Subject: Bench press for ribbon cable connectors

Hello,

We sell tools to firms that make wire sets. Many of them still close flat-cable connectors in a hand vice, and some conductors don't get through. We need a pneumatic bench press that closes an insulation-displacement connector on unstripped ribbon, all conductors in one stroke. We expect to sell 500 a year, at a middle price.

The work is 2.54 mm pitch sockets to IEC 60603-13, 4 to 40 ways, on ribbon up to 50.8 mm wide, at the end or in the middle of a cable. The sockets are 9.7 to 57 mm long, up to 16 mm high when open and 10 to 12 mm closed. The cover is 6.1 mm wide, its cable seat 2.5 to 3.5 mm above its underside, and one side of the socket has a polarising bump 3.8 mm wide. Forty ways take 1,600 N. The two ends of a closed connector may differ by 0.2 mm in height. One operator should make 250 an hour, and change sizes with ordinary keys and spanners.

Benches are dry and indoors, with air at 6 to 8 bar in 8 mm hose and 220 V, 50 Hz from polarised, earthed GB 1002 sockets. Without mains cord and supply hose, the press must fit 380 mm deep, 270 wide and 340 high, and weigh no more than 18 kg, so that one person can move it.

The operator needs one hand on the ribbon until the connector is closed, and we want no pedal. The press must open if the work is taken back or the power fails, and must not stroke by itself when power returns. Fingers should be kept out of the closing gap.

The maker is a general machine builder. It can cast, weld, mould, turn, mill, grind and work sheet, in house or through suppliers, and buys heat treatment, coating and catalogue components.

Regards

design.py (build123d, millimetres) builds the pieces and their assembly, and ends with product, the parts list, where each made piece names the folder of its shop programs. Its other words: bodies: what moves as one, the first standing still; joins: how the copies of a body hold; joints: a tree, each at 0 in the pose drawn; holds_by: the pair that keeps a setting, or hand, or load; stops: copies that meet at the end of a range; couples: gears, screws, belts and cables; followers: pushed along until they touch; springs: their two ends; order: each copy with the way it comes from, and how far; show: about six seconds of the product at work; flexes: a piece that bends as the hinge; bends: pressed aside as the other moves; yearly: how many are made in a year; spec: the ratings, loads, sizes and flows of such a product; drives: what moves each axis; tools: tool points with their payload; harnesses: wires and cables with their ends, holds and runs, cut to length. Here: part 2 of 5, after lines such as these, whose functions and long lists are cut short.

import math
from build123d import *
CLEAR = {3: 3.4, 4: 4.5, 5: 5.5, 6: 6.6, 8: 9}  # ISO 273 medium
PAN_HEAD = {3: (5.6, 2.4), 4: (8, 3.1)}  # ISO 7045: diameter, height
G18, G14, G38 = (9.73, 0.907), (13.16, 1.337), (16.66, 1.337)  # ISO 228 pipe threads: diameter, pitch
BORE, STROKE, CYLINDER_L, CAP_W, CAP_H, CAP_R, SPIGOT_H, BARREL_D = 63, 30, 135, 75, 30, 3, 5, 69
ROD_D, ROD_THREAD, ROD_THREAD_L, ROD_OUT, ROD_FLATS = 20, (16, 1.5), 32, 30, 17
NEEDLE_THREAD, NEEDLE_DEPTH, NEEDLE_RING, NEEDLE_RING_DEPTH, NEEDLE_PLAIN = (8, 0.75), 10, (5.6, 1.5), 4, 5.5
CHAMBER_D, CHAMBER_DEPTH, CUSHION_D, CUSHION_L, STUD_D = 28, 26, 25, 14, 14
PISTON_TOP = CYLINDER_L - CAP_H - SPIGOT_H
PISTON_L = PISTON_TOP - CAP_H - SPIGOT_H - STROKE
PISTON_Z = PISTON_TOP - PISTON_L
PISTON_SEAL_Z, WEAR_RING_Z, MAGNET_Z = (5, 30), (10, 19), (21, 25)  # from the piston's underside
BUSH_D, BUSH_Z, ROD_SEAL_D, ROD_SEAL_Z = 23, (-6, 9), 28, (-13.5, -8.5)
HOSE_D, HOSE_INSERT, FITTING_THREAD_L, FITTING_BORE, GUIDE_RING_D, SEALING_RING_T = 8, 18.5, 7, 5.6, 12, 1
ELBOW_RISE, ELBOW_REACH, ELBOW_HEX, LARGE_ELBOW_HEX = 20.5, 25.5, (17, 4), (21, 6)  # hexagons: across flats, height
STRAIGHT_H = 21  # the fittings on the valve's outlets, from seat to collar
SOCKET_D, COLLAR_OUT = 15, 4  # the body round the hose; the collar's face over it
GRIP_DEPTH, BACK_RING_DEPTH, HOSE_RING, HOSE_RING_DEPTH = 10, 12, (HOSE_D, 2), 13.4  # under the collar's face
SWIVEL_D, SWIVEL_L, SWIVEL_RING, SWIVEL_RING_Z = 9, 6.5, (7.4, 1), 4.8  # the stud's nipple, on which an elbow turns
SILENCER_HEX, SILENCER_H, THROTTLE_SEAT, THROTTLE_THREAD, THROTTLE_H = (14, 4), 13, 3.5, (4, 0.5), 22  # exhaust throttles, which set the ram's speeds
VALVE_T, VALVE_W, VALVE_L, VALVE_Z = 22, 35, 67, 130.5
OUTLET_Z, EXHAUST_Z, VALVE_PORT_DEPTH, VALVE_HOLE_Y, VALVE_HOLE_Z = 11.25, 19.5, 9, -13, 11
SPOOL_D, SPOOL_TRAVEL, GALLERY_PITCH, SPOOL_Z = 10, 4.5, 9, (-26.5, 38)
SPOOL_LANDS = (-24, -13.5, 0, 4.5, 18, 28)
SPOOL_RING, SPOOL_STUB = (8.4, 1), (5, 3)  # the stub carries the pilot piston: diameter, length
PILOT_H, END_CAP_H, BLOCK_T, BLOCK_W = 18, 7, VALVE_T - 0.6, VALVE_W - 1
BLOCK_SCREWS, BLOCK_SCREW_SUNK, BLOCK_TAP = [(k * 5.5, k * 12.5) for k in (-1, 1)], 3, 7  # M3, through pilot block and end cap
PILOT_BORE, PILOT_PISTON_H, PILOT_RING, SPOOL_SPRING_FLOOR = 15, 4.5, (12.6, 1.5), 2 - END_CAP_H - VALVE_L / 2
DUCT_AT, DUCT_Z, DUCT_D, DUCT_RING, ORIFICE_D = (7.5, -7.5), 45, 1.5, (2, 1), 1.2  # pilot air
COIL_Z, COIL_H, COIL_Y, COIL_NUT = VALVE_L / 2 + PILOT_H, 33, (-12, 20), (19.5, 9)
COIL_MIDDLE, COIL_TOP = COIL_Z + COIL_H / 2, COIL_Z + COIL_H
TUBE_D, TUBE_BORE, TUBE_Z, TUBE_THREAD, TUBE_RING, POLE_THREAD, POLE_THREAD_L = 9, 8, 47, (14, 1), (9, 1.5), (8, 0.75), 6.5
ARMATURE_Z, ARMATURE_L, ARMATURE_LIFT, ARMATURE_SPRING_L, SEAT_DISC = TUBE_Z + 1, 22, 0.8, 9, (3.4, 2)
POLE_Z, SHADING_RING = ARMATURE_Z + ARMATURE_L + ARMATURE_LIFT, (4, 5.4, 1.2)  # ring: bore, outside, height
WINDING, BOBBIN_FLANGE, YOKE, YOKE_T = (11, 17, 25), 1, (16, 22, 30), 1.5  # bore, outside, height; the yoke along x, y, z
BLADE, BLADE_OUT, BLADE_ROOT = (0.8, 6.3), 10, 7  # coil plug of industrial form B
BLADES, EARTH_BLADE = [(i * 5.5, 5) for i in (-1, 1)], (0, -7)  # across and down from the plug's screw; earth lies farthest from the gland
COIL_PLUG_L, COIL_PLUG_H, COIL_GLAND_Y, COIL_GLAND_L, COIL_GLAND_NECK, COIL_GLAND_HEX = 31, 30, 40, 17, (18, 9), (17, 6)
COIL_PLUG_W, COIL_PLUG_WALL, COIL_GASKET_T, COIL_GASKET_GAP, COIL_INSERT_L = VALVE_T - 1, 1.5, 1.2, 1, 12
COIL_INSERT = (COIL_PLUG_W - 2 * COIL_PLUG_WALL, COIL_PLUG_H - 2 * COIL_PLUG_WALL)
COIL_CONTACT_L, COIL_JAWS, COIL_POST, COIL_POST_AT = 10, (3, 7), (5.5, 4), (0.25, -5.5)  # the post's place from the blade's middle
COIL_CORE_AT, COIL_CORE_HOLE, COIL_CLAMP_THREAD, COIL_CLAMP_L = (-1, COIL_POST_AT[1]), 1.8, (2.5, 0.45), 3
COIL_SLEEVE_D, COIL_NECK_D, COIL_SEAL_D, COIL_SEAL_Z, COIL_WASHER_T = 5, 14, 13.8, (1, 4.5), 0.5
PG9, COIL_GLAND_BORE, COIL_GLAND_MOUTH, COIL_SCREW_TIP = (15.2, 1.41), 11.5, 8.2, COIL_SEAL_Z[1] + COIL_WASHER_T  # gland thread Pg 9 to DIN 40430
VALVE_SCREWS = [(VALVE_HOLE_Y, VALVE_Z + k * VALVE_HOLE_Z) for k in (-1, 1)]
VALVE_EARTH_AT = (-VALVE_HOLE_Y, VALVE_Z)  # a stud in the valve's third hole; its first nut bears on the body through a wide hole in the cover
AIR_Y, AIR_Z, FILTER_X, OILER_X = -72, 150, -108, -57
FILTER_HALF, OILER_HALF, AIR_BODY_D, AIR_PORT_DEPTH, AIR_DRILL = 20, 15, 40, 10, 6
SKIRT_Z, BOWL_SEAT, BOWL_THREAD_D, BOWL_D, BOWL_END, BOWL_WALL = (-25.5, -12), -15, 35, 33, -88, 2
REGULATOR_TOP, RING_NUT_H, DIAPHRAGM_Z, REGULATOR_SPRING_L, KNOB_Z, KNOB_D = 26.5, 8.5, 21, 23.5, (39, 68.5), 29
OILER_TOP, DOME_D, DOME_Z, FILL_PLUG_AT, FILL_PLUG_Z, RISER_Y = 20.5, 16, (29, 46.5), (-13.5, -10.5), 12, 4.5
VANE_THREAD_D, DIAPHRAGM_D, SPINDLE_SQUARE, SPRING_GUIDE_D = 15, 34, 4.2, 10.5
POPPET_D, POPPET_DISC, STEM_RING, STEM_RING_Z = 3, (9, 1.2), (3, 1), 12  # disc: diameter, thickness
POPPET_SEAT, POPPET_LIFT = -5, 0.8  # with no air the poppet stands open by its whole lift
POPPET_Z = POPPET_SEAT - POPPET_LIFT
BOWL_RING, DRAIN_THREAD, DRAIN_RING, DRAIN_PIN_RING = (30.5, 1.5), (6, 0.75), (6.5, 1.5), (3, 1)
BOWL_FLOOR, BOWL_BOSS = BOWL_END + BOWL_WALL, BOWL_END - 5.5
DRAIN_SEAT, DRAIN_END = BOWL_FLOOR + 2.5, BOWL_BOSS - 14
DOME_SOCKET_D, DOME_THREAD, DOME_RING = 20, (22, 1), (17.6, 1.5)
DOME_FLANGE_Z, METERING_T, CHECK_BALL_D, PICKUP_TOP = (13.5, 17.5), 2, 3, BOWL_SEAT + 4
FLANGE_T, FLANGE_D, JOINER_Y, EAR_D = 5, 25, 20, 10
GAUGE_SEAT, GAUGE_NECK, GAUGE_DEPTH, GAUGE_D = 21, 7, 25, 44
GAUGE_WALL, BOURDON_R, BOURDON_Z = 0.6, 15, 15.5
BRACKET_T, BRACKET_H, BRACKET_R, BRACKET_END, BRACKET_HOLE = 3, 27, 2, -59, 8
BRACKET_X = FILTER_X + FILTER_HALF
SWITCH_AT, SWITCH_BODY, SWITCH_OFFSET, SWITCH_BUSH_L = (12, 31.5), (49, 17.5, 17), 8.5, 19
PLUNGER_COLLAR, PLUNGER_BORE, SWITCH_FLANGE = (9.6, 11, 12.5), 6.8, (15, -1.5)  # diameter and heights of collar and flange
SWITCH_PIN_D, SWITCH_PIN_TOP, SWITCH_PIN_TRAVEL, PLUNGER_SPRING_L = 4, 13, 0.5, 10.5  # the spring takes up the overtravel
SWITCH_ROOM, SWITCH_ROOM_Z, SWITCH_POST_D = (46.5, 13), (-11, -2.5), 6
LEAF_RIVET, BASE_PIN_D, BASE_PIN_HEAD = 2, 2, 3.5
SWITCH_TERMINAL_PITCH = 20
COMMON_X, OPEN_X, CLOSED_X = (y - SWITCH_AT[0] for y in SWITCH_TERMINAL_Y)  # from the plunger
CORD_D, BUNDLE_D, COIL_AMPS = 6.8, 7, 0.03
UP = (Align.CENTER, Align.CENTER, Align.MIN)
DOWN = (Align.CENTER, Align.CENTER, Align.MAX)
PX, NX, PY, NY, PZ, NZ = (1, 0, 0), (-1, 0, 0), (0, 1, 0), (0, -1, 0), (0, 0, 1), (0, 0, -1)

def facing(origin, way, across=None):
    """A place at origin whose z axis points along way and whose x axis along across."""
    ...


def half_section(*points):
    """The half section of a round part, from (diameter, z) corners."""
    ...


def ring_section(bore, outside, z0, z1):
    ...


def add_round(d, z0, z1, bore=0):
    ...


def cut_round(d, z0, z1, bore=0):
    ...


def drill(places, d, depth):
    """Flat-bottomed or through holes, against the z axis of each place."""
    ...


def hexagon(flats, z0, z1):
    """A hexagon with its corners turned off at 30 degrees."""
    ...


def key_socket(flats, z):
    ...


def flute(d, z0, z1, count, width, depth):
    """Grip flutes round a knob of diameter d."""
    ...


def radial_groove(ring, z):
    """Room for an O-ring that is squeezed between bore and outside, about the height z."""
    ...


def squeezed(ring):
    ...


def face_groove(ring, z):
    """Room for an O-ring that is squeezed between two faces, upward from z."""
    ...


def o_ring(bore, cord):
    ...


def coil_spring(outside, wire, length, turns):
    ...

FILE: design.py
def make_piston_rod():
    tip, d = -ROD_OUT - ROD_THREAD_L, ROD_THREAD[0]
    shoulder, top = PISTON_Z - CUSHION_L, PISTON_TOP + CUSHION_L
    with BuildPart() as rod:
        revolve(half_section((0, tip), (d - 2, tip), (d, tip + 1), (d, -ROD_OUT), (ROD_D, -ROD_OUT), (ROD_D, shoulder), (STUD_D, shoulder), (STUD_D, top), (0, top)), Axis.Z)
        with Locations((0, 0, -ROD_OUT)), GridLocations(0, ROD_FLATS + ROD_D, 1, 2):
            Box(ROD_D, ROD_D, 9, align=UP, mode=Mode.SUBTRACT)  # spanner flats
    return rod.part


def make_piston():
    with BuildPart() as piston:
        add_round(BORE - 0.6, 0, PISTON_L, STUD_D)
        for z in PISTON_SEAL_Z:
            cut_round(BORE, z - 2.5, z + 2.5, BORE - 10)
        cut_round(BORE, *WEAR_RING_Z, BORE - 4)
        cut_round(BORE, *MAGNET_Z, BORE - 10)
        cut_round(STUD_D + 3.2, PISTON_L / 2 - 1.3, PISTON_L / 2 + 1.3)  # O-ring groove
    return piston.part


def lip_seal(bore, outside):
    """A U-cup, 5 high, with its lips toward +z."""
    w = outside - bore
    with BuildPart() as seal:
        revolve(half_section((bore, -2.5), (outside, -2.5), (outside, 2.5), (outside - w / 4, 2.5), (bore + w / 2, 0), (bore + w / 4, 2.5), (bore, 2.5)), Axis.Z)
    return seal.part


def make_piston_seal():
    return lip_seal(BORE - 10, BORE)


def make_rod_seal():
    return lip_seal(ROD_D, ROD_SEAL_D)


def make_wear_ring():
    with BuildPart() as ring:
        add_round(BORE - 0.1, *WEAR_RING_Z, BORE - 4)
    return ring.part


def make_piston_magnet():
    with BuildPart() as magnet:
        add_round(BORE - 2, *MAGNET_Z, BORE - 10)
    return magnet.part


def make_cushion_sleeve():
    with BuildPart() as sleeve:
        revolve(half_section((STUD_D, 0), (CUSHION_D, 0), (CUSHION_D, CUSHION_L - 3), (CUSHION_D - 2, CUSHION_L), (STUD_D, CUSHION_L)), Axis.Z)
    return sleeve.part


def make_piston_nut():
    """Also the upper cushion sleeve; a pin spanner turns it."""
    with BuildPart() as nut:
        add(make_cushion_sleeve())
        drill([(i * 9.3, 0, CUSHION_L) for i in (-1, 1)], 2.5, 4)
    return nut.part


def make_cushion_seal():
    with BuildPart() as seal:
        revolve(half_section((CUSHION_D + 2, -1), (CUSHION_D + 8, -1), (CUSHION_D + 8, 3), (CUSHION_D + 2, 3), (CUSHION_D, 2), (CUSHION_D, 1)), Axis.Z)
    return seal.part


def make_cushion_needle():
    with BuildPart() as needle:
        add_round(NEEDLE_THREAD[0], -NEEDLE_DEPTH, -1)
        revolve(half_section((0, -NEEDLE_DEPTH), (2.4, -NEEDLE_DEPTH), (2.4, -15), (0.6, -19), (0, -19)), Axis.Z)
        Box(8, 1, 2.2, align=DOWN, mode=Mode.SUBTRACT)
        radial_groove(NEEDLE_RING, -NEEDLE_RING_DEPTH)
    return needle.part


def make_needle_o_ring():
    return o_ring(*NEEDLE_RING)


def make_rod_bush():
    with BuildPart() as bush:
        add_round(BUSH_D, *BUSH_Z, ROD_D + 0.06)
    return bush.part


def make_barrel_o_ring():
    return o_ring(BORE - 3, 2)


def make_piston_o_ring():
    return o_ring(STUD_D, 2)


# Push-in fittings and silencers. Each has its origin under its hexagon


def port_stud(thread, flats, height):
    with BuildPart() as stud:
        add(hexagon(flats, 0, height))
        revolve(half_section((0, 0), (thread[0], 0), (thread[0], 0.8 - FITTING_THREAD_L), (thread[0] - 1.6, -FITTING_THREAD_L), (0, -FITTING_THREAD_L)), Axis.Z)
        cut_round(FITTING_BORE, -FITTING_THREAD_L, height)
    return stud.part


def make_sealing_ring(thread, outside):
    with BuildPart() as ring:
        add_round(outside, -SEALING_RING_T, 0, thread[0] + 0.1)
    return ring.part


def swivel_nipple():
    """Its barb keeps the elbow on."""
    with BuildPart() as nipple:
        revolve(half_section((0, 0), (SWIVEL_D, 0), (SWIVEL_D, 1.5), (SWIVEL_D + 1, 1.5), (SWIVEL_D, 3.2), (SWIVEL_D, SWIVEL_L), (0, SWIVEL_L)), Axis.Z)
    return nipple.part


def elbow_stud(thread, flats, height):
    with BuildPart() as stud:
        add(port_stud(thread, flats, height))
        with Locations((0, 0, height)):
            add(swivel_nipple())
        radial_groove(SWIVEL_RING, height + SWIVEL_RING_Z)
        cut_round(FITTING_BORE, 0, height + SWIVEL_L)
    return stud.part


def make_elbow_stud():
    return elbow_stud(G14, *ELBOW_HEX)


def make_large_elbow_stud():
    return elbow_stud(G38, *LARGE_ELBOW_HEX)


def make_swivel_o_ring():
    return o_ring(*SWIVEL_RING)


def hose_socket():
    """The room for guide ring, grip ring, back ring, O-ring and hose, from the collar's face."""
    with BuildPart() as room:
        add_round(GUIDE_RING_D, -BACK_RING_DEPTH, 0)
        add_round(HOSE_D + 2 * squeezed(HOSE_RING), BACK_RING_DEPTH - 2 * HOSE_RING_DEPTH, 0)
        add_round(HOSE_D + 0.2, -HOSE_INSERT, 0)
    return room.part


def make_elbow_body():
    """Stands on the stud's hexagon; the hose enters from +x."""
    mouth = ELBOW_REACH - COLLAR_OUT
    with BuildPart() as body:
        revolve(half_section((0, 0), (13.5, 0), (13.5, 7), (11.5, 8), (11.5, ELBOW_RISE), (0, ELBOW_RISE)), Axis.Z)
        socket = revolve(half_section((0, -6.5), (9, -6.5), (13, -4.5), (13, 6), (SOCKET_D, 7.5), (SOCKET_D, mouth), (0, mouth)), Axis.Z, mode=Mode.PRIVATE)
        with Locations(facing((0, 0, ELBOW_RISE), PX, PZ)):
            add(socket)
        lug = facing((8, 2, ELBOW_RISE - 10), PY)
        with Locations(lug):
            Cylinder(4, 4, align=DOWN)
            Box(4, 5, 4, align=(Align.MAX, Align.MAX, Align.MAX))
        drill([lug], 3.2, 4)
        cut_round(FITTING_BORE, 0, ELBOW_RISE)
        entry = facing((ELBOW_REACH, 0, ELBOW_RISE), PX, PZ)
        drill([entry], FITTING_BORE + 0.6, ELBOW_REACH + 3.5)
        add(swivel_nipple(), mode=Mode.SUBTRACT)
        with Locations(entry):
            add(hose_socket(), mode=Mode.SUBTRACT)
    return body.part


def make_hose_o_ring():
    return o_ring(*HOSE_RING)


def make_back_ring():
    """Keeps the O-ring off the grip ring's teeth."""
    with BuildPart() as ring:
        add_round(GUIDE_RING_D, -BACK_RING_DEPTH, -GRIP_DEPTH, HOSE_D + 0.2)
    return ring.part


def make_grip_ring():
    """Its teeth lean inward and bite when the hose is pulled; the collar spreads them."""
    seat = -GRIP_DEPTH
    with BuildPart() as ring:
        revolve(half_section((GUIDE_RING_D, seat), (GUIDE_RING_D, seat + 1.3), (GUIDE_RING_D - 1.4, seat + 1.3), (HOSE_D, seat + 0.3), (HOSE_D, seat),
                             (GUIDE_RING_D - 1.3, seat + 1.1), (GUIDE_RING_D - 0.4, seat + 1.1), (GUIDE_RING_D - 0.4, seat)), Axis.Z)
        flute(HOSE_D, seat, seat + 1.3, 8, 0.5, 1.1)
    return ring.part


def make_guide_ring():
    """The steel ring behind a release collar, from the collar's face."""
    with BuildPart() as ring:
        add_round(14.5, -4, -2.5)
        add_round(GUIDE_RING_D, -7, -4)
        cut_round(HOSE_D + 2, -7, 0)
    return ring.part


def make_release_collar():
    with BuildPart() as collar:
        with BuildSketch():
            Ellipse(9, 7.5)
        extrude(amount=-1.6)
        revolve(half_section((0, 0), (HOSE_D + 2, 0), (HOSE_D + 2, -7), (HOSE_D + 2.8, -7), (HOSE_D + 1.4, -8.5), (0, -8.5)), Axis.Z)  # the barb catches behind the ring
        cut_round(HOSE_D + 0.2, -8.5, 0)
        with Locations((0, 0, -2.5)), PolarLocations(0, 2, angular_range=180):
            Box(GUIDE_RING_D, 1, 6, align=DOWN, mode=Mode.SUBTRACT)
    return collar.part


def make_straight_fitting():
    with BuildPart() as body:
        add(port_stud(G14, *ELBOW_HEX))
        add_round(SOCKET_D, ELBOW_HEX[1], STRAIGHT_H - COLLAR_OUT)
        with Locations((0, 0, STRAIGHT_H)):
            add(hose_socket(), mode=Mode.SUBTRACT)
    return body.part


def make_silencer():
    flats, height = SILENCER_HEX
    with BuildPart() as silencer:
        add(port_stud(G18, flats, height))
        add_round(FITTING_BORE, 0, 2, THROTTLE_SEAT)
        add_round(flats - 1, height, SILENCER_H - 3, flats - 4)  # porous sleeve
        add_round(flats - 1, SILENCER_H - 3, SILENCER_H, THROTTLE_THREAD[0])
    return silencer.part


def make_throttle_needle():
    d, knob = THROTTLE_THREAD[0], THROTTLE_H - 4
    with BuildPart() as needle:
        revolve(half_section((0, 2), (1, 2), (d, 7), (d, knob), (9, knob), (9, THROTTLE_H), (0, THROTTLE_H)), Axis.Z)
        flute(9, knob, THROTTLE_H, 12, 0.8, 0.4)
    return needle.part


# Solenoid valve, bought whole. The spool runs along z, outlets face +y


def cross_duct(z):
    """Joins the pilot duct to the valve's axis; its plugged mouth is left out."""
    drill([facing((*DUCT_AT, z), (*DUCT_AT, 0), PZ)], ORIFICE_D, math.hypot(*DUCT_AT))


def valve_block(height):
    """A moulded block that two screws hold on an end of the body."""
    with BuildPart() as block:
        with BuildSketch():
            RectangleRounded(BLOCK_T, BLOCK_W, 1.5)
        extrude(amount=height)
        chamfer(block.edges().group_by(Axis.Z)[-1], 0.8)
        with Locations(*[(x, y, height) for x, y in BLOCK_SCREWS]):
            CounterBoreHole(CLEAR[3] / 2, PAN_HEAD[3][0] / 2 + 0.2, BLOCK_SCREW_SUNK, height)
    return block.part


def make_valve_body():
    ports = [(0, 0, NY, G14)] + [(k * OUTLET_Z, k, PY, G14) for k in (-1, 1)] + [(k * EXHAUST_Z, 2 * k, NY, G18) for k in (-1, 1)]
    with BuildPart() as body:
        with BuildSketch():
            RectangleRounded(VALVE_T, VALVE_W, 1)
            Circle(SPOOL_D / 2, mode=Mode.SUBTRACT)
        extrude(amount=VALVE_L / 2, both=True)
        for z, number, way, thread in ports:
            gallery, face = number * GALLERY_PITCH, way[1] * VALVE_W / 2
            cut_round(SPOOL_D + 4, gallery - 2.75, gallery + 2.75)
            drill([facing((0, face, z), way)], thread[0], VALVE_PORT_DEPTH)
            drill([facing((0, face, gallery), way)], 5, VALVE_W / 2)
        drill([facing((VALVE_T / 2, y, z - VALVE_Z), PX) for y, z in (*VALVE_SCREWS, VALVE_EARTH_AT)], 4.3, VALVE_T)
        drill([facing((x, y, way[2] * VALVE_L / 2), way) for x, y in BLOCK_SCREWS for way in (NZ, PZ)], 3, BLOCK_TAP)
        drill([(*DUCT_AT, VALVE_L / 2)], DUCT_D, VALVE_L / 2 + 1)  # pilot air from the supply gallery
        drill([(*DUCT_AT, VALVE_L / 2)], DUCT_RING[0] + 2 * DUCT_RING[1], squeezed(DUCT_RING))
        cross_duct(0)
    return body.part


def make_valve_pilot_block():
    roof = SPOOL_Z[1] + PILOT_PISTON_H
    with BuildPart() as block:
        with Locations((0, 0, VALVE_L / 2)):
            add(valve_block(PILOT_H))
        cut_round(PILOT_BORE, VALVE_L / 2, roof)
        cut_round(PILOT_BORE - 4, roof, roof + 0.5)  # lets the air spread over the piston
        drill([facing((-BLOCK_T / 2, 0, VALVE_L / 2 + DUCT_D), NX)], DUCT_D, BLOCK_T / 2)  # breather under the piston
        cut_round(TUBE_THREAD[0], TUBE_Z, COIL_Z)
        revolve(half_section((0, TUBE_Z), (3.6, TUBE_Z), (2.4, ARMATURE_Z), (0, ARMATURE_Z)), Axis.Z)  # seat under the armature
        drill([(*DUCT_AT, DUCT_Z + 1)], DUCT_D, PILOT_H)
        cut_round(DUCT_D, DUCT_Z - 1, ARMATURE_Z)
        cross_duct(DUCT_Z)
        drill([(0, 3, TUBE_Z)], DUCT_D, TUBE_Z - roof)  # on to the pilot piston
    return block.part


def make_valve_end_cap():
    with BuildPart() as cap:
        with Locations((0, 0, VALVE_L / 2)):
            add(valve_block(END_CAP_H))
        mirror(about=Plane.XY, mode=Mode.REPLACE)
        cut_round(SPOOL_D - 1, SPOOL_SPRING_FLOOR, -VALVE_L / 2)
        drill([(0, 0, -VALVE_L / 2)], DUCT_D, END_CAP_H)  # breather
    return cap.part


def make_valve_spool():
    with BuildPart() as spool:
        add_round(5.5, *SPOOL_Z)
        add_round(SPOOL_D - 0.1, SPOOL_Z[0], SPOOL_LANDS[0])
        add_round(SPOOL_D - 0.1, SPOOL_LANDS[-1], SPOOL_Z[1])
        add_round(SPOOL_STUB[0], SPOOL_Z[1], SPOOL_Z[1] + SPOOL_STUB[1])
        for z in SPOOL_LANDS:
            add_round(SPOOL_D - 0.1, z - 1.2, z + 1.2)
            radial_groove(SPOOL_RING, z)
    return spool.part


def make_spool_o_ring():
    return o_ring(*SPOOL_RING)


def make_pilot_piston():
    with BuildPart() as piston:
        add_round(PILOT_BORE - 0.1, 0, PILOT_PISTON_H)
        cut_round(SPOOL_STUB[0], 0, SPOOL_STUB[1])
        radial_groove(PILOT_RING, PILOT_PISTON_H / 2)
    return piston.part


def make_pilot_o_ring():
    return o_ring(*PILOT_RING)


def make_duct_o_ring():
    return o_ring(*DUCT_RING)


def make_spool_spring():
    """Free length 20, 1.6 N/mm: 13 N at rest."""
    return coil_spring(8.4, 0.8, SPOOL_Z[0] - SPOOL_SPRING_FLOOR, 5)


def make_armature_tube():
    with BuildPart() as tube:
        add_round(TUBE_D, TUBE_Z, COIL_TOP - 0.5)
        add_round(TUBE_THREAD[0], TUBE_Z + squeezed(TUBE_RING), COIL_Z)
        add_round(POLE_THREAD[0], POLE_Z, COIL_TOP + POLE_THREAD_L)  # the fixed pole ends in the coil nut's thread
        cut_round(TUBE_BORE, TUBE_Z, POLE_Z)
        cut_round(ORIFICE_D, POLE_Z, COIL_TOP + POLE_THREAD_L)  # vents the pilot piston while the coil is off
        add(make_shading_ring(), mode=Mode.SUBTRACT)
    return tube.part


def make_tube_o_ring():
    return o_ring(*TUBE_RING)


def make_shading_ring():
    """Keeps the armature from buzzing on alternating current."""
    bore, outside, height = SHADING_RING
    with BuildPart() as ring:
        add_round(outside, POLE_Z, POLE_Z + height, bore)
    return ring.part


def make_armature():
    """Its lower disc shuts the pilot air off; lifted, its upper disc shuts the vent."""
    d, height = SEAT_DISC
    shoulder = ARMATURE_L + ARMATURE_LIFT - ARMATURE_SPRING_L
    with BuildPart() as armature:
        add_round(TUBE_BORE - 0.2, 0, shoulder)
        flute(TUBE_BORE, 0, shoulder, 2, 1.5, 1)  # the vented air passes here
        add_round(5.8, shoulder, ARMATURE_L)
        drill([facing((0, 0, 0), NZ), facing((0, 0, ARMATURE_L), PZ)], d, height)
    return armature.part


def make_seat_disc():
    with BuildPart() as disc:
        add_round(SEAT_DISC[0], 0, SEAT_DISC[1])
    return disc.part


def make_armature_spring():
    """Free length 16, 0.33 N/mm: 2.3 N on the seat, against 1.4 N of air at 8 bar."""
    return coil_spring(7.4, 0.5, ARMATURE_SPRING_L, 5)


def on_coil_face(x=0, y=0, out=0):
    """A place on the face that takes the plug: across, down from its middle, and out from it."""
    return facing((0, COIL_Y[1], COIL_MIDDLE), PY) * Pos(x, y, out)


def make_coil_case():
    """Moulded round winding, yoke and blades."""
    with BuildPart() as case:
        with Locations((0, sum(COIL_Y) / 2, COIL_Z)):
            Box(BLOCK_T, COIL_Y[1] - COIL_Y[0], COIL_H, align=UP)
        fillet(case.edges().filter_by(Axis.Z).group_by(Axis.Y)[0], 3)
        chamfer(case.edges().filter_by(Plane.XY), 0.8)
        cut_round(TUBE_D + 0.1, COIL_Z, COIL_TOP)
        for inlay in (make_coil_yoke(), make_coil_bobbin(), make_coil_winding()):
            add(inlay, mode=Mode.SUBTRACT)
        with Locations(*[on_coil_face(*at) for at in BLADES]):
            add(make_coil_terminal(), mode=Mode.SUBTRACT)
        with Locations(on_coil_face(*EARTH_BLADE)):
            add(make_coil_earth_terminal(), mode=Mode.SUBTRACT)
        drill([on_coil_face()], 3, BLOCK_TAP)
    return case.part


def make_coil_yoke():
    width, length, height = YOKE
    with BuildPart() as yoke:
        with BuildSketch(Plane.YZ), Locations((0, COIL_MIDDLE)):
            RectangleRounded(length, height, YOKE_T)
            Rectangle(length - 2 * YOKE_T, height - 2 * YOKE_T, mode=Mode.SUBTRACT)
        extrude(amount=width / 2, both=True)
        cut_round(TUBE_D + 0.1, COIL_Z, COIL_TOP)
        drill([on_coil_face(*at) for at in BLADES], 3.5, COIL_Y[1])  # clear of the winding's ends
    return yoke.part


def make_coil_bobbin():
    bore, outside, height = WINDING
    low, high = COIL_MIDDLE - height / 2, COIL_MIDDLE + height / 2
    with BuildPart() as bobbin:
        add_round(outside, low - BOBBIN_FLANGE, high + BOBBIN_FLANGE, TUBE_D + 0.1)
        cut_round(outside, low, high, bore)
    return bobbin.part


def make_coil_winding():
    """With its two ends, which reach the blades."""
    bore, outside, height = WINDING
    with BuildPart() as winding:
        add_round(outside, COIL_MIDDLE - height / 2, COIL_MIDDLE + height / 2, bore)
        with Locations(*[on_coil_face(*at, -BLADE_ROOT) for at in BLADES]):
            Cylinder(0.3, COIL_Y[1] - BLADE_ROOT - bore / 2, align=DOWN)
    return winding.part


def plug_blade(root, turn):
    with BuildPart() as blade:
        with BuildSketch(Plane.XY.offset(-root)):
            Rectangle(*BLADE, rotation=turn)
        extrude(amount=root + BLADE_OUT)
        chamfer(blade.edges().group_by(Axis.Z)[-1].group_by(SortBy.LENGTH)[0], 1)
    return blade.part


def make_coil_terminal():
    return plug_blade(BLADE_ROOT, 0)


def make_coil_earth_terminal():
    return plug_blade(COIL_Y[1] - YOKE[1] / 2, 90)


def make_coil_nut():
    d, height = COIL_NUT
    with BuildPart() as nut:
        add_round(d, 0, height)
        chamfer(nut.edges().group_by(Axis.Z)[-1], 0.8)
        flute(d, 1.5, height, 12, 1.6, 0.6)
        cut_round(d - 4, height - 0.3, height)  # leaves a rim
        cut_round(POLE_THREAD[0], 0, height - 1.5)
        drill([facing((-d / 2, 0, POLE_THREAD_L + 0.7), NX)], ORIFICE_D, d / 2)  # pilot exhaust
    return nut.part


def make_coil_plug_gasket():
    with BuildPart() as gasket:
        with BuildSketch():
            RectangleRounded(COIL_PLUG_W, COIL_PLUG_H, 1.2)
            Circle(CLEAR[3] / 2, mode=Mode.SUBTRACT)
            with Locations(*BLADES, Location(EARTH_BLADE, 90)):
                Rectangle(*BLADE, mode=Mode.SUBTRACT)
        extrude(amount=COIL_GASKET_T / 2, both=True)
    return gasket.part


def make_coil_plug():
    """Stands on the gasket; a shoulder inside and the sleeve round the screw bear on the insert."""
    length, (width, height) = COIL_PLUG_L - COIL_GASKET_GAP, COIL_INSERT
    with BuildPart() as plug:
        with BuildSketch():
            RectangleRounded(COIL_PLUG_W, COIL_PLUG_H, 1.2)
        extrude(amount=length)
        fillet(plug.edges().group_by(Axis.Z)[-1], 1)
        Box(width, height, COIL_INSERT_L, align=UP, mode=Mode.SUBTRACT)
        Box(width - 1, height, length - 3, align=UP, mode=Mode.SUBTRACT)
        add_round(COIL_SLEEVE_D, COIL_INSERT_L, length)
        with Locations((0, 0, length)):
            CounterBoreHole(CLEAR[3] / 2, PAN_HEAD[3][0] / 2 + 0.2, 2, length)
        drill([facing((0, COIL_PLUG_H / 2, COIL_GLAND_Y - COIL_Y[1] - COIL_GASKET_GAP), PY)], COIL_NECK_D, COIL_PLUG_WALL)
    return plug.part


def contact_places():
    """The middles of the live, neutral and earth contacts in the insert, each with its screw facing out."""
    turns = ((0, 180, 0), (0, 0, 0), (0, 0, -90))
    return [Location((*at, COIL_CONTACT_L / 2), turn) for at, turn in zip((*BLADES, EARTH_BLADE), turns)]


def on_clamp(out):
    """On the axis of a contact's screw, so far out from the core."""
    return facing((*COIL_CORE_AT, 0), PX) * Pos(0, 0, out)


def contact_outline():
    with BuildSketch() as outline:
        Rectangle(*COIL_JAWS)
        with Locations(COIL_POST_AT):
            Rectangle(*COIL_POST)
    return outline.sketch

def make_coil_plug_contact():
    """Two jaws grip a blade; in the post beside them a screw clamps the core."""
    with BuildPart() as contact:
        with BuildSketch():
            add(contact_outline())
            Rectangle(BLADE[0], COIL_JAWS[1], mode=Mode.SUBTRACT)
            with Locations(COIL_CORE_AT):
                Circle(COIL_CORE_HOLE / 2, mode=Mode.SUBTRACT)
        extrude(amount=COIL_CONTACT_L / 2, both=True)
        drill([on_clamp(COIL_POST[0])], COIL_CLAMP_THREAD[0], COIL_POST[0])
    return contact.part


def make_coil_contact_screw():
    d = COIL_CLAMP_THREAD[0]
    with BuildPart() as screw:
        shank(d, COIL_CLAMP_L)
        Box(d, 0.4, 0.8, align=DOWN, mode=Mode.SUBTRACT)
    return screw.part


def make_coil_plug_insert():
    with BuildPart() as insert:
        Box(*COIL_INSERT, COIL_INSERT_L, align=UP)
        cut_round(CLEAR[3], 0, COIL_INSERT_L)
        pocket = extrude(contact_outline(), COIL_CONTACT_L / 2, both=True, mode=Mode.PRIVATE)
        with Locations(*contact_places()):
            add(pocket, mode=Mode.SUBTRACT)
        drill([at * on_clamp(2 * COIL_POST[0]) for at in contact_places()], 3, 2 * COIL_POST[0])  # for the screwdriver
        cores = [(at * Pos(COIL_CORE_AT)).position for at in contact_places()]
        drill([(core.X, core.Y, COIL_INSERT_L) for core in cores], 2.8, COIL_INSERT_L - COIL_CONTACT_L)
    return insert.part


def make_coil_plug_gland():
    d, length = COIL_GLAND_NECK
    with BuildPart() as gland:
        add_round(d, 0, length)
        add_round(COIL_NECK_D, -COIL_PLUG_WALL, 0)
        cut_round(COIL_GLAND_BORE, -COIL_PLUG_WALL, length)
        cut_round(COIL_SEAL_D, COIL_SEAL_Z[0], length)
        cut_round(PG9[0], COIL_SEAL_Z[1], length)
    return gland.part


def make_coil_plug_thrust_washer():
    with BuildPart() as washer:
        add_round(COIL_SEAL_D, COIL_SEAL_Z[1], COIL_SCREW_TIP, COIL_GLAND_MOUTH)
    return washer.part


def make_coil_plug_pressure_screw():
    """Drives the washer onto the seal, which closes on the cable's jacket."""
    flats, height = COIL_GLAND_HEX
    with BuildPart() as screw:
        add_round(PG9[0], COIL_SCREW_TIP, COIL_GLAND_L - height)
        add(hexagon(flats, COIL_GLAND_L - height, COIL_GLAND_L))
        cut_round(COIL_GLAND_MOUTH, 0, COIL_GLAND_L)
    return screw.part


def make_coil_plug_seal():
    with BuildPart() as seal:
        add_round(COIL_SEAL_D, *COIL_SEAL_Z, CORD_D)
    return seal.part


# Filter-regulator, gauge and lubricator, bought whole. The air runs along +x


def joint_flange(x):
    with BuildSketch(Plane.YZ.offset(x)) as flange:
        Circle(FLANGE_D / 2)
        with GridLocations(2 * JOINER_Y, 0, 2, 1):
            Circle(EAR_D / 2)
        lean = math.asin((FLANGE_D - EAR_D) / 2 / JOINER_Y)
        quarter = [(y + d / 2 * math.sin(lean), d / 2 * math.cos(lean)) for y, d in ((JOINER_Y, EAR_D), (0, FLANGE_D))]
        half = quarter + [(-y, z) for y, z in quarter[::-1]]
        Polygon(*half, *[(y, -z) for y, z in half[::-1]], align=None)
    return flange.sketch


def bowl_skirt():
    low, high = SKIRT_Z
    revolve(half_section((BOWL_THREAD_D, low), (AIR_BODY_D, low), (AIR_BODY_D, high - 1), (AIR_BODY_D - 3, high + 1), (28, high + 3), (0, high + 3), (0, BOWL_SEAT), (BOWL_THREAD_D, BOWL_SEAT)), Axis.Z)


def make_regulator_body():
    inlet, outlet, front = facing((-FILTER_HALF, 0, 0), NX), facing((FILTER_HALF, 0, 0), PX), facing((0, -GAUGE_SEAT, 0), NY)
    with BuildPart() as body:
        bowl_skirt()
        revolve(half_section((0, BOWL_SEAT), (32, BOWL_SEAT), (32, 5), (AIR_BODY_D, 10), (AIR_BODY_D, REGULATOR_TOP - 1), (AIR_BODY_D - 2, REGULATOR_TOP), (0, REGULATOR_TOP)), Axis.Z)
        with Locations(inlet):
            Cylinder(11, 2 * FILTER_HALF, align=DOWN)
        with Locations(front):
            Cylinder(8.5, GAUGE_SEAT, align=DOWN)
        extrude(joint_flange(FILTER_HALF), -8, dir=PX)
        cut_round(DIAPHRAGM_D, DIAPHRAGM_Z, REGULATOR_TOP)
        cut_round(28, DIAPHRAGM_Z - 5, DIAPHRAGM_Z)
        with Locations((0, 0, DIAPHRAGM_Z - 5)), PolarLocations(4.5, 4, 45):
            Box(4, 3, 4, align=UP)  # the diaphragm plate rests on these at the poppet's whole lift
        add_round(VANE_THREAD_D, -20, BOWL_SEAT)  # carries the element
        cut_round(12, -20, POPPET_SEAT)  # valve chamber
        cut_round(7, POPPET_SEAT, 4)  # seat
        cut_round(POPPET_D + 0.1, 4, DIAPHRAGM_Z)
        radial_groove(STEM_RING, STEM_RING_Z)
        face_groove(BOWL_RING, BOWL_SEAT)
        drill([inlet], G14[0], AIR_PORT_DEPTH + 2.5)
        drill([(-11, 0, 0)], 5, -BOWL_SEAT)  # down into the bowl
        drill([outlet], AIR_DRILL, FILTER_HALF)
        drill([outlet], 14, 1.6)  # O-ring recess
        drill([(9, 0, DIAPHRAGM_Z)], 1.5, DIAPHRAGM_Z)  # outlet pressure to the diaphragm
        drill([front], G18[0], AIR_PORT_DEPTH)
        drill([front], 2, GAUGE_SEAT)
        drill([facing((FILTER_HALF, j * JOINER_Y, 0), PX) for j in (-1, 1)], 4, 8)
    return body.part


def make_regulator_bonnet():
    foot, top = DIAPHRAGM_Z + 1, KNOB_Z[1] - 9
    with BuildPart() as bonnet:
        revolve(half_section((28, foot), (DIAPHRAGM_D, foot), (DIAPHRAGM_D, REGULATOR_TOP), (30, REGULATOR_TOP), (30, KNOB_Z[0] - 0.5), (23, KNOB_Z[0] - 0.5), (23, top), (6.1, top), (6.1, top - 3), (18, top - 3), (18, REGULATOR_TOP + 2), (28, foot + 2)), Axis.Z)
        Box(20, 3, top - 3, align=UP, mode=Mode.SUBTRACT)
        drill([facing((0, 15, KNOB_Z[0] - 2), PY)], 1.5, 15)  # vents the spring room
    return bonnet.part


def make_regulator_knob():
    low, top = KNOB_Z
    with BuildPart() as knob:
        revolve(half_section((23.2, low), (KNOB_D + 2, low), (KNOB_D + 2, low + 1.5), (KNOB_D - 1, low + 3), (KNOB_D, low + 10), (KNOB_D, top), (0, top), (0, top - 8.9), (23.2, top - 8.9)), Axis.Z)
        fillet(knob.edges().filter_by(GeomType.CIRCLE).group_by(Axis.Z)[-1], 2)
        flute(KNOB_D, low + 11, top - 3, 12, 2, 0.6)
        cut_round(19, top - 0.4, top, 17)
        Box(SPINDLE_SQUARE, SPINDLE_SQUARE, top - 3, align=UP, mode=Mode.SUBTRACT)
    return knob.part


def make_regulator_spindle():
    top = KNOB_Z[1]
    with BuildPart() as spindle:
        add_round(6, top - 32, top - 8.9)
        with Locations((0, 0, top - 3)):
            Box(SPINDLE_SQUARE, SPINDLE_SQUARE, 6, align=DOWN)  # the knob drives this square
        add_round(11, top - 14, top - 12)  # thrust collar
    return spindle.part


def make_regulator_spring_seat():
    """The spindle's nut; two lugs in the bonnet's grooves keep it from turning."""
    with BuildPart() as seat:
        add_round(17.8, 0, 3)
        Box(19.8, 2.8, 3, align=UP)
        add_round(SPRING_GUIDE_D, -3, 0)
        cut_round(6, -3, 3)
    return seat.part


def make_regulator_spring():
    """Free length 27.5, 59 N/mm. The poppet shuts at 283 N, which is 6 bar at 47 N a bar on the diaphragm."""
    return coil_spring(17, 3, REGULATOR_SPRING_L, 5)


def make_diaphragm():
    with BuildPart() as diaphragm:
        add_round(DIAPHRAGM_D, DIAPHRAGM_Z - 0.1, DIAPHRAGM_Z + 1.1, 6)  # squeezed to 1 at rim and hub
    return diaphragm.part


def make_diaphragm_plate():
    with BuildPart() as plate:
        add_round(21, DIAPHRAGM_Z + 1, DIAPHRAGM_Z + 2)
        add_round(SPRING_GUIDE_D, DIAPHRAGM_Z + 2, DIAPHRAGM_Z + 8)
        add_round(6, DIAPHRAGM_Z, DIAPHRAGM_Z + 1)
        add_round(10, DIAPHRAGM_Z - 1, DIAPHRAGM_Z)  # buttons into the diaphragm
        cut_round(1.2, DIAPHRAGM_Z - 1, DIAPHRAGM_Z + 8)  # relieves excess pressure when it lifts off the stem
    return plate.part


def make_regulator_poppet():
    d, thickness = POPPET_DISC
    with BuildPart() as poppet:
        add_round(POPPET_D, -9, DIAPHRAGM_Z - 1)
        add_round(d, -9, POPPET_Z - thickness)
        add_round(4.2, -13, -9)  # guides the spring
    return poppet.part


def make_poppet_disc():
    d, thickness = POPPET_DISC
    with BuildPart() as disc:
        add_round(d, POPPET_Z - thickness, POPPET_Z, POPPET_D)
    return disc.part


def make_stem_o_ring():
    return o_ring(*STEM_RING)


def make_poppet_spring():
    """Free length 11, 1.9 N/mm: 4 N on the poppet."""
    return coil_spring(5.5, 0.6, 9, 5)


def make_swirl_vane():
    with BuildPart() as vane:
        revolve(half_section((6, -20), (29, -20), (29, -23), (25, -23), (25, -38), (23, -38), (23, -23), (6, -23)), Axis.Z)
        with BuildSketch(Plane.XY.offset(-20)):
            Circle(6)
            Circle(3.6, mode=Mode.SUBTRACT)
            Rectangle(12, 1.2, mode=Mode.SUBTRACT)
        extrude(amount=-3, mode=Mode.SUBTRACT)  # filtered air rises beside the hub
        add_round(VANE_THREAD_D + 2.4, -20, -16, VANE_THREAD_D)
        with Locations((0, 0, -21.5)), PolarLocations(14.5, 10):
            Box(3.6, 3, 8, rotation=(40, 0, 0), mode=Mode.SUBTRACT)
    return vane.part


def make_filter_element():
    with BuildPart() as element:
        add_round(17, -43, -23, 12)
    return element.part


def make_filter_baffle():
    with BuildPart() as baffle:
        revolve(half_section((0, -18), (6, -18), (6, -43), (19, -43), (27, -46), (27, -49), (25, -49), (18, -45), (0, -45)), Axis.Z)
    return baffle.part


def bowl():
    band, curve = SKIRT_Z[0] - 17, 11
    with BuildPart() as cup:
        revolve(half_section((0, BOWL_SEAT), (BOWL_THREAD_D, BOWL_SEAT), (BOWL_THREAD_D, SKIRT_Z[0]), (BOWL_D + 4, SKIRT_Z[0]), (BOWL_D + 3, band), (BOWL_D, band - 2), (BOWL_D, BOWL_END), (0, BOWL_END)), Axis.Z)
        fillet(cup.edges().filter_by(GeomType.CIRCLE).group_by(Axis.Z)[0], curve)
        flute(BOWL_D + 4, band + 2, SKIRT_Z[0] - 1, 8, 2.5, 1)
        with BuildPart(mode=Mode.SUBTRACT) as room:
            add_round(BOWL_D - 2 * BOWL_WALL, BOWL_FLOOR, BOWL_SEAT)
            fillet(room.edges().filter_by(GeomType.CIRCLE).group_by(Axis.Z)[0], curve - BOWL_WALL)
        revolve(half_section((0, BOWL_END + 1), (14, BOWL_END + 1), (13, BOWL_END - 4), (10, BOWL_BOSS), (0, BOWL_BOSS)), Axis.Z)
    return cup.part


def make_filter_bowl():
    with BuildPart() as cup:
        add(bowl())
        cut_round(DRAIN_THREAD[0] + 0.1, BOWL_BOSS, BOWL_FLOOR)
    return cup.part


def make_bowl_o_ring():
    return o_ring(*BOWL_RING)


def make_drain_valve():
    with BuildPart() as drain:
        add_round(11, BOWL_FLOOR, DRAIN_SEAT)
        add_round(DRAIN_THREAD[0], BOWL_BOSS - 6, BOWL_FLOOR)
        add_round(5, DRAIN_END, BOWL_BOSS)
        face_groove(DRAIN_RING, BOWL_FLOOR)
        cut_round(3, DRAIN_END, DRAIN_SEAT)
    return drain.part


def make_drain_nut():
    with BuildPart() as nut:
        add_round(10.5, BOWL_BOSS - 6, BOWL_BOSS, DRAIN_THREAD[0])
        flute(10.5, BOWL_BOSS - 6, BOWL_BOSS - 1, 8, 1.2, 0.5)
    return nut.part


def make_drain_pin():
    """The air holds it on its O-ring; a finger pushes it up to let the water out."""
    head = DRAIN_SEAT + squeezed(DRAIN_PIN_RING)
    with BuildPart() as pin:
        add_round(6.5, head, head + 1.5)
        add_round(2.9, BOWL_FLOOR, head)
        flute(2.9, BOWL_FLOOR, DRAIN_SEAT, 2, 3, 0.5)
        add_round(1.8, DRAIN_END - 1, head)
    return pin.part


def make_drain_o_ring():
    return o_ring(*DRAIN_RING)


def make_drain_pin_o_ring():
    return o_ring(*DRAIN_PIN_RING)


def make_ring_nut():
    low, top = REGULATOR_TOP, REGULATOR_TOP + RING_NUT_H
    with BuildPart() as nut:
        revolve(half_section((30, low), (AIR_BODY_D, low), (AIR_BODY_D, top - 2), (AIR_BODY_D - 3, top), (30, top)), Axis.Z)
        flute(AIR_BODY_D, low + 1.5, top, 12, 5, 1.2)
    return nut.part


def make_gauge_stem():
    with BuildPart() as stem:
        Box(12, 12, GAUGE_NECK + 4, align=UP)
        add_round(G18[0], -FITTING_THREAD_L, 0)
        with Locations((0, 0, GAUGE_NECK + GAUGE_WALL)):
            Box(6, BOURDON_R + 2, 4 - GAUGE_WALL, align=(Align.CENTER, Align.MAX, Align.MIN))
        with Locations((0, -BOURDON_R, GAUGE_NECK + 4)):
            Box(6, 4, 9, align=UP)  # post for the tube
        cut_round(2, -FITTING_THREAD_L, GAUGE_NECK + 3)
        drill([facing((0, 0, GAUGE_NECK + 2.2), PY)], 1.2, BOURDON_R)
        drill([(0, -BOURDON_R, BOURDON_Z + 1)], 1.5, BOURDON_Z - GAUGE_NECK - 0.3)
        drill([facing((0, -BOURDON_R, BOURDON_Z), PX)], 0.8, 3)
    return stem.part


def make_bourdon_tube():
    with BuildPart() as tube:
        for wall, arc, mode in ((0, 255, Mode.ADD), (0.25, 250, Mode.SUBTRACT)):
            with BuildSketch(Plane.YZ), Locations((-BOURDON_R, BOURDON_Z)):
                SlotOverall(7 - 2 * wall, 2.4 - 2 * wall, rotation=90)
            revolve(axis=-Axis.Z, revolution_arc=arc, mode=mode)
        with Locations((0, -BOURDON_R, BOURDON_Z)):
            Box(6, 4, 9, mode=Mode.SUBTRACT)
    return tube.part


def make_gauge_movement():
    """Plates, sector and link, with the pinion's arbor that carries the pointer."""
    low = GAUGE_NECK + 4
    with BuildPart() as movement:
        with Locations((3, 0, low), (3, 0, low + 8)):
            Box(14, 12, 1, align=UP)
        with Locations((6, 0, low)):
            Cylinder(1, 9, align=UP)
        with BuildSketch(Plane.XY.offset(BOURDON_Z)):
            Polygon((0.5, -3), (6, -1.2), (14, 3.2), (13.6, 4.6), (6, 1.2), (0.5, 3), align=None)
            Circle(BOURDON_R - 1.2, mode=Mode.INTERSECT)
        extrude(amount=0.8)
        add_round(1.5, low, GAUGE_NECK + GAUGE_DEPTH - 2.5)
    return movement.part


def make_gauge_case():
    back, front = GAUGE_NECK, GAUGE_NECK + GAUGE_DEPTH
    with BuildPart() as case:
        add_round(GAUGE_D - 1.5, back, front)
        add_round(GAUGE_D, front - 11, front)
        rims = case.edges().filter_by(GeomType.CIRCLE).group_by(Axis.Z)
        fillet(rims[0] + rims[-1], 1.5)
        cut_round(GAUGE_D - 5, back + GAUGE_WALL, front)
        cut_round(GAUGE_D - 1.5 - 2 * GAUGE_WALL, back + 2, front - 5)
        Box(12, 12, front, align=UP, mode=Mode.SUBTRACT)
    return case.part


def make_gauge_dial():
    face = GAUGE_NECK + GAUGE_DEPTH - 4
    with BuildPart() as dial:
        with BuildSketch(Plane.XY.offset(face)):
            Circle(GAUGE_D / 2 - 2.5)
            Circle(1.5, mode=Mode.SUBTRACT)
            with PolarLocations(17, 21, -90, 270, endpoint=True):
                Rectangle(1.6, 0.3, mode=Mode.SUBTRACT)
            with PolarLocations(16.3, 6, -90, 270, endpoint=True):
                Rectangle(3, 0.5, mode=Mode.SUBTRACT)
        extrude(amount=0.5)
    return dial.part


def make_gauge_pointer():
    face = GAUGE_NECK + GAUGE_DEPTH - 3.5
    with BuildPart() as pointer:
        with BuildSketch(Plane.XY.offset(face + 0.6)):
            Polygon((9, -1.3), (9, 1.3), (-15.5, 0.4), (-15.5, -0.4), align=None)
        extrude(amount=0.5)
        add_round(5, face + 0.2, face + 1.3)
        add_round(2.5, face - 1.5, face + 0.2)
        cut_round(1.5, face - 1.5, face + 1)
    return pointer.part


def make_gauge_window():
    front = GAUGE_NECK + GAUGE_DEPTH
    with BuildPart() as window:
        add_round(GAUGE_D - 5, front - 1.5, front - 0.5)
    return window.part


def make_lubricator_body():
    joint = BRACKET_X + BRACKET_T - OILER_X
    inlet, outlet = facing((joint, 0, 0), NX), facing((OILER_HALF, 0, 0), PX)
    with BuildPart() as body:
        with BuildSketch():
            RectangleRounded(2 * OILER_HALF, 28, 2)
        extrude(amount=11.5, both=True)
        chamfer(body.edges().group_by(Axis.Z)[-1], 0.8)
        bowl_skirt()
        add_round(26, 0, OILER_TOP)
        with Locations(inlet):
            Cylinder(10, -joint, align=DOWN)
        extrude(joint_flange(joint), FLANGE_T, dir=PX)
        with Locations((*FILL_PLUG_AT, SKIRT_Z[1])):
            Cylinder(5.5, FILL_PLUG_Z - SKIRT_Z[1], align=UP)
        with Locations((OILER_HALF - 4.5, -14, 1)):
            Box(3, 2, 15, mode=Mode.SUBTRACT)  # cored recess beside the port
        with Locations((0, -14, -7)):
            Box(13, 4, 3)  # step over the skirt
        drill([outlet], G14[0], AIR_PORT_DEPTH)
        drill([inlet], AIR_DRILL, -joint - 4)
        drill([inlet], 4.6, OILER_HALF - joint)  # venturi
        drill([inlet], 14, 1.6)  # O-ring recess
        drill([(0, 0, OILER_TOP)], 2, OILER_TOP)  # the drops fall into the venturi
        drill([(0, RISER_Y, OILER_TOP)], 2, OILER_TOP - BOWL_SEAT)
        drill([(-8, 0, 0)], 1.5, -BOWL_SEAT)  # puts the bowl under pressure
        drill([(*FILL_PLUG_AT, FILL_PLUG_Z)], 5, FILL_PLUG_Z + 3)
        drill([Plane((*FILL_PLUG_AT, -1), z_dir=(*FILL_PLUG_AT, 32)).location], 3, 18)  # slants inward, past the bowl's seal
        face_groove(BOWL_RING, BOWL_SEAT)
        cut_round(DOME_THREAD[0], DOME_FLANGE_Z[1], OILER_TOP)
        cut_round(DOME_SOCKET_D, DOME_FLANGE_Z[0] - METERING_T, OILER_TOP)
        drill([facing((0, RISER_Y, BOWL_SEAT), NZ)], 4, PICKUP_TOP + CHECK_BALL_D + 1.5 - BOWL_SEAT)  # takes the pickup tube and its check ball
        drill([facing((joint, j * JOINER_Y, 0), NX) for j in (-1, 1)], CLEAR[4], FLANGE_T)
    return body.part


def make_lubricator_bowl():
    return bowl()


def make_fill_plug():
    with BuildPart() as plug:
        add_round(5, -6, 0)
        add_round(8, 0, 1.5)
        extrude(key_socket(3, 1.5), -2.5, mode=Mode.SUBTRACT)
    return plug.part


def make_oil_adjuster():
    with BuildPart() as adjuster:
        add_round(28.5, OILER_TOP, DOME_Z[0] - 0.6, DOME_D)
        add_round(DOME_THREAD[0], DOME_FLANGE_Z[1], OILER_TOP, DOME_D)  # holds the dome down
        flute(28.5, OILER_TOP + 2, DOME_Z[0], 12, 2.5, 0.7)
    return adjuster.part


def make_oil_scale():
    with BuildPart() as scale_ring:
        add_round(26.5, DOME_Z[0] - 0.6, DOME_Z[0], DOME_D)
        flute(22, DOME_Z[0] - 0.2, DOME_Z[0], 10, 0.4, 1)
    return scale_ring.part


def make_sight_dome():
    with BuildPart() as dome:
        for wall, mode in ((0, Mode.ADD), (1.5, Mode.SUBTRACT)):
            with BuildPart(mode=mode) as shape:
                add_round(DOME_D - 2 * wall, DOME_FLANGE_Z[0], DOME_Z[1] - wall)
                fillet(shape.edges().filter_by(GeomType.CIRCLE).group_by(Axis.Z)[-1], 7 - wall)
        flute(DOME_D, DOME_Z[0] + 1, DOME_Z[1], 12, 1.5, 0.4)
        add_round(DOME_SOCKET_D - 0.1, *DOME_FLANGE_Z, DOME_D - 1)
        radial_groove(DOME_RING, sum(DOME_FLANGE_Z) / 2)
        with Locations((0, 0, DOME_FLANGE_Z[0])), PolarLocations(DOME_D / 2, 2):
            Cylinder(0.75, 1, align=DOWN)  # turn the metering disc
    return dome.part


def make_dome_o_ring():
    return o_ring(*DOME_RING)


def make_metering_disc():
    """Turned by the dome, it puts more or less of a fine groove between the riser and the spout."""
    with BuildPart() as disc:
        add_round(DOME_SOCKET_D - 0.1, 0, METERING_T, 3)
        revolve(ring_section(2 * RISER_Y - 0.6, 2 * RISER_Y + 0.6, 0, 0.4), Axis.Z, 300, mode=Mode.SUBTRACT)
        drill([(0, RISER_Y, METERING_T)], 1.6, METERING_T)
        drill([(0, RISER_Y, METERING_T)], 2.8, 1)
        drill([(i * DOME_D / 2, 0, METERING_T) for i in (-1, 1)], 1.5, 1)
    return disc.part


def make_check_ball():
    with BuildPart() as ball:
        Sphere(CHECK_BALL_D / 2)
    return ball.part


def make_drip_spout():
    foot, bend = DOME_FLANGE_Z[0] - 1, DOME_Z[1] - 9
    with BuildPart() as spout:
        with BuildLine(Plane.YZ):
            Line((RISER_Y, foot), (RISER_Y, bend))
            ThreePointArc((RISER_Y, bend), (RISER_Y / 2, bend + RISER_Y / 2), (0, bend))
            Line((0, bend), (0, bend - 3))
        with BuildSketch(Plane.XY.offset(foot)), Locations((0, RISER_Y)):
            Circle(1.4)
            Circle(0.8, mode=Mode.SUBTRACT)
        sweep()
    return spout.part


def make_pickup_tube():
    with BuildPart() as tube:
        add_round(4, BOWL_END + 6, PICKUP_TOP, 2)
    return tube.part


def make_joint_o_ring():
    return o_ring(10, 2)


# Electrics, all bought


def base_pins():
    """Across the housing's skirts and the base, between the posts."""
    z = (SWITCH_ROOM_Z[0] - SWITCH_BODY[2]) / 2
    return [facing((i * SWITCH_TERMINAL_PITCH / 2 - SWITCH_OFFSET, SWITCH_BODY[1] / 2, z), PY) for i in (-1, 1)]


def make_switch_body():
    """The origin is where the plunger's axis meets the back of the panel."""
    (length, width, depth), (floor, roof) = SWITCH_BODY, SWITCH_ROOM_Z
    with BuildPart() as body:
        with BuildSketch(), Locations((-SWITCH_OFFSET, 0)):
            RectangleRounded(length, width, 2)
        extrude(amount=-depth)
        with Locations((-SWITCH_OFFSET, 0, floor)):
            Box(*SWITCH_ROOM, roof - floor, align=UP, mode=Mode.SUBTRACT)
            Box(length, SWITCH_ROOM[1], depth + floor, align=DOWN, mode=Mode.SUBTRACT)
        cut_round(*SWITCH_FLANGE, 0)
        cut_round(SWITCH_PIN_D + 0.2, roof, 0)
        with Locations(*base_pins()):
            add(make_switch_base_pin(), mode=Mode.SUBTRACT)
    return body.part


def make_switch_base():
    (length, width, depth), floor = SWITCH_BODY, SWITCH_ROOM_Z[0]
    with BuildPart() as base:
        with Locations((-SWITCH_OFFSET, 0, -depth)):
            Box(length, SWITCH_ROOM[1], depth + floor, align=UP)
            with GridLocations(SWITCH_TERMINAL_PITCH, 0, 2, 1):
                Box(2, SWITCH_ROOM[1], 5, align=DOWN)  # barriers between the terminals
        for x in (COMMON_X, OPEN_X, CLOSED_X):
            add(switch_post(x, floor), mode=Mode.SUBTRACT)
            drill([(x, 0, floor)], SWITCH_POST_D - 1, depth + floor)
        drill(base_pins(), BASE_PIN_D, width)
    return base.part


def make_switch_base_pin():
    """Both ends are upset into countersinks."""
    d, head, length = BASE_PIN_D, BASE_PIN_HEAD, SWITCH_BODY[1]
    sunk = (head - d) / 2
    with BuildPart() as pin:
        revolve(half_section((0, 0), (head, 0), (d, -sunk), (d, sunk - length), (head, -length), (0, -length)), Axis.Z)
    return pin.part


def switch_post(x, top):
    """A moulded-in brass insert with a waist; it takes a terminal screw."""
    d, foot, waist = SWITCH_POST_D, -SWITCH_BODY[2], SWITCH_ROOM_Z[0] - 1.5
    with BuildPart() as post:
        section = half_section((0, foot), (d, foot), (d, waist - 1), (d - 0.8, waist), (d, waist + 1), (d, top), (0, top))
        turned = revolve(section, Axis.Z, mode=Mode.PRIVATE)
        with Locations((x, 0, 0)):
            add(turned)
        drill([facing((x, 0, foot), NZ)], 4, 5)
    return post.part
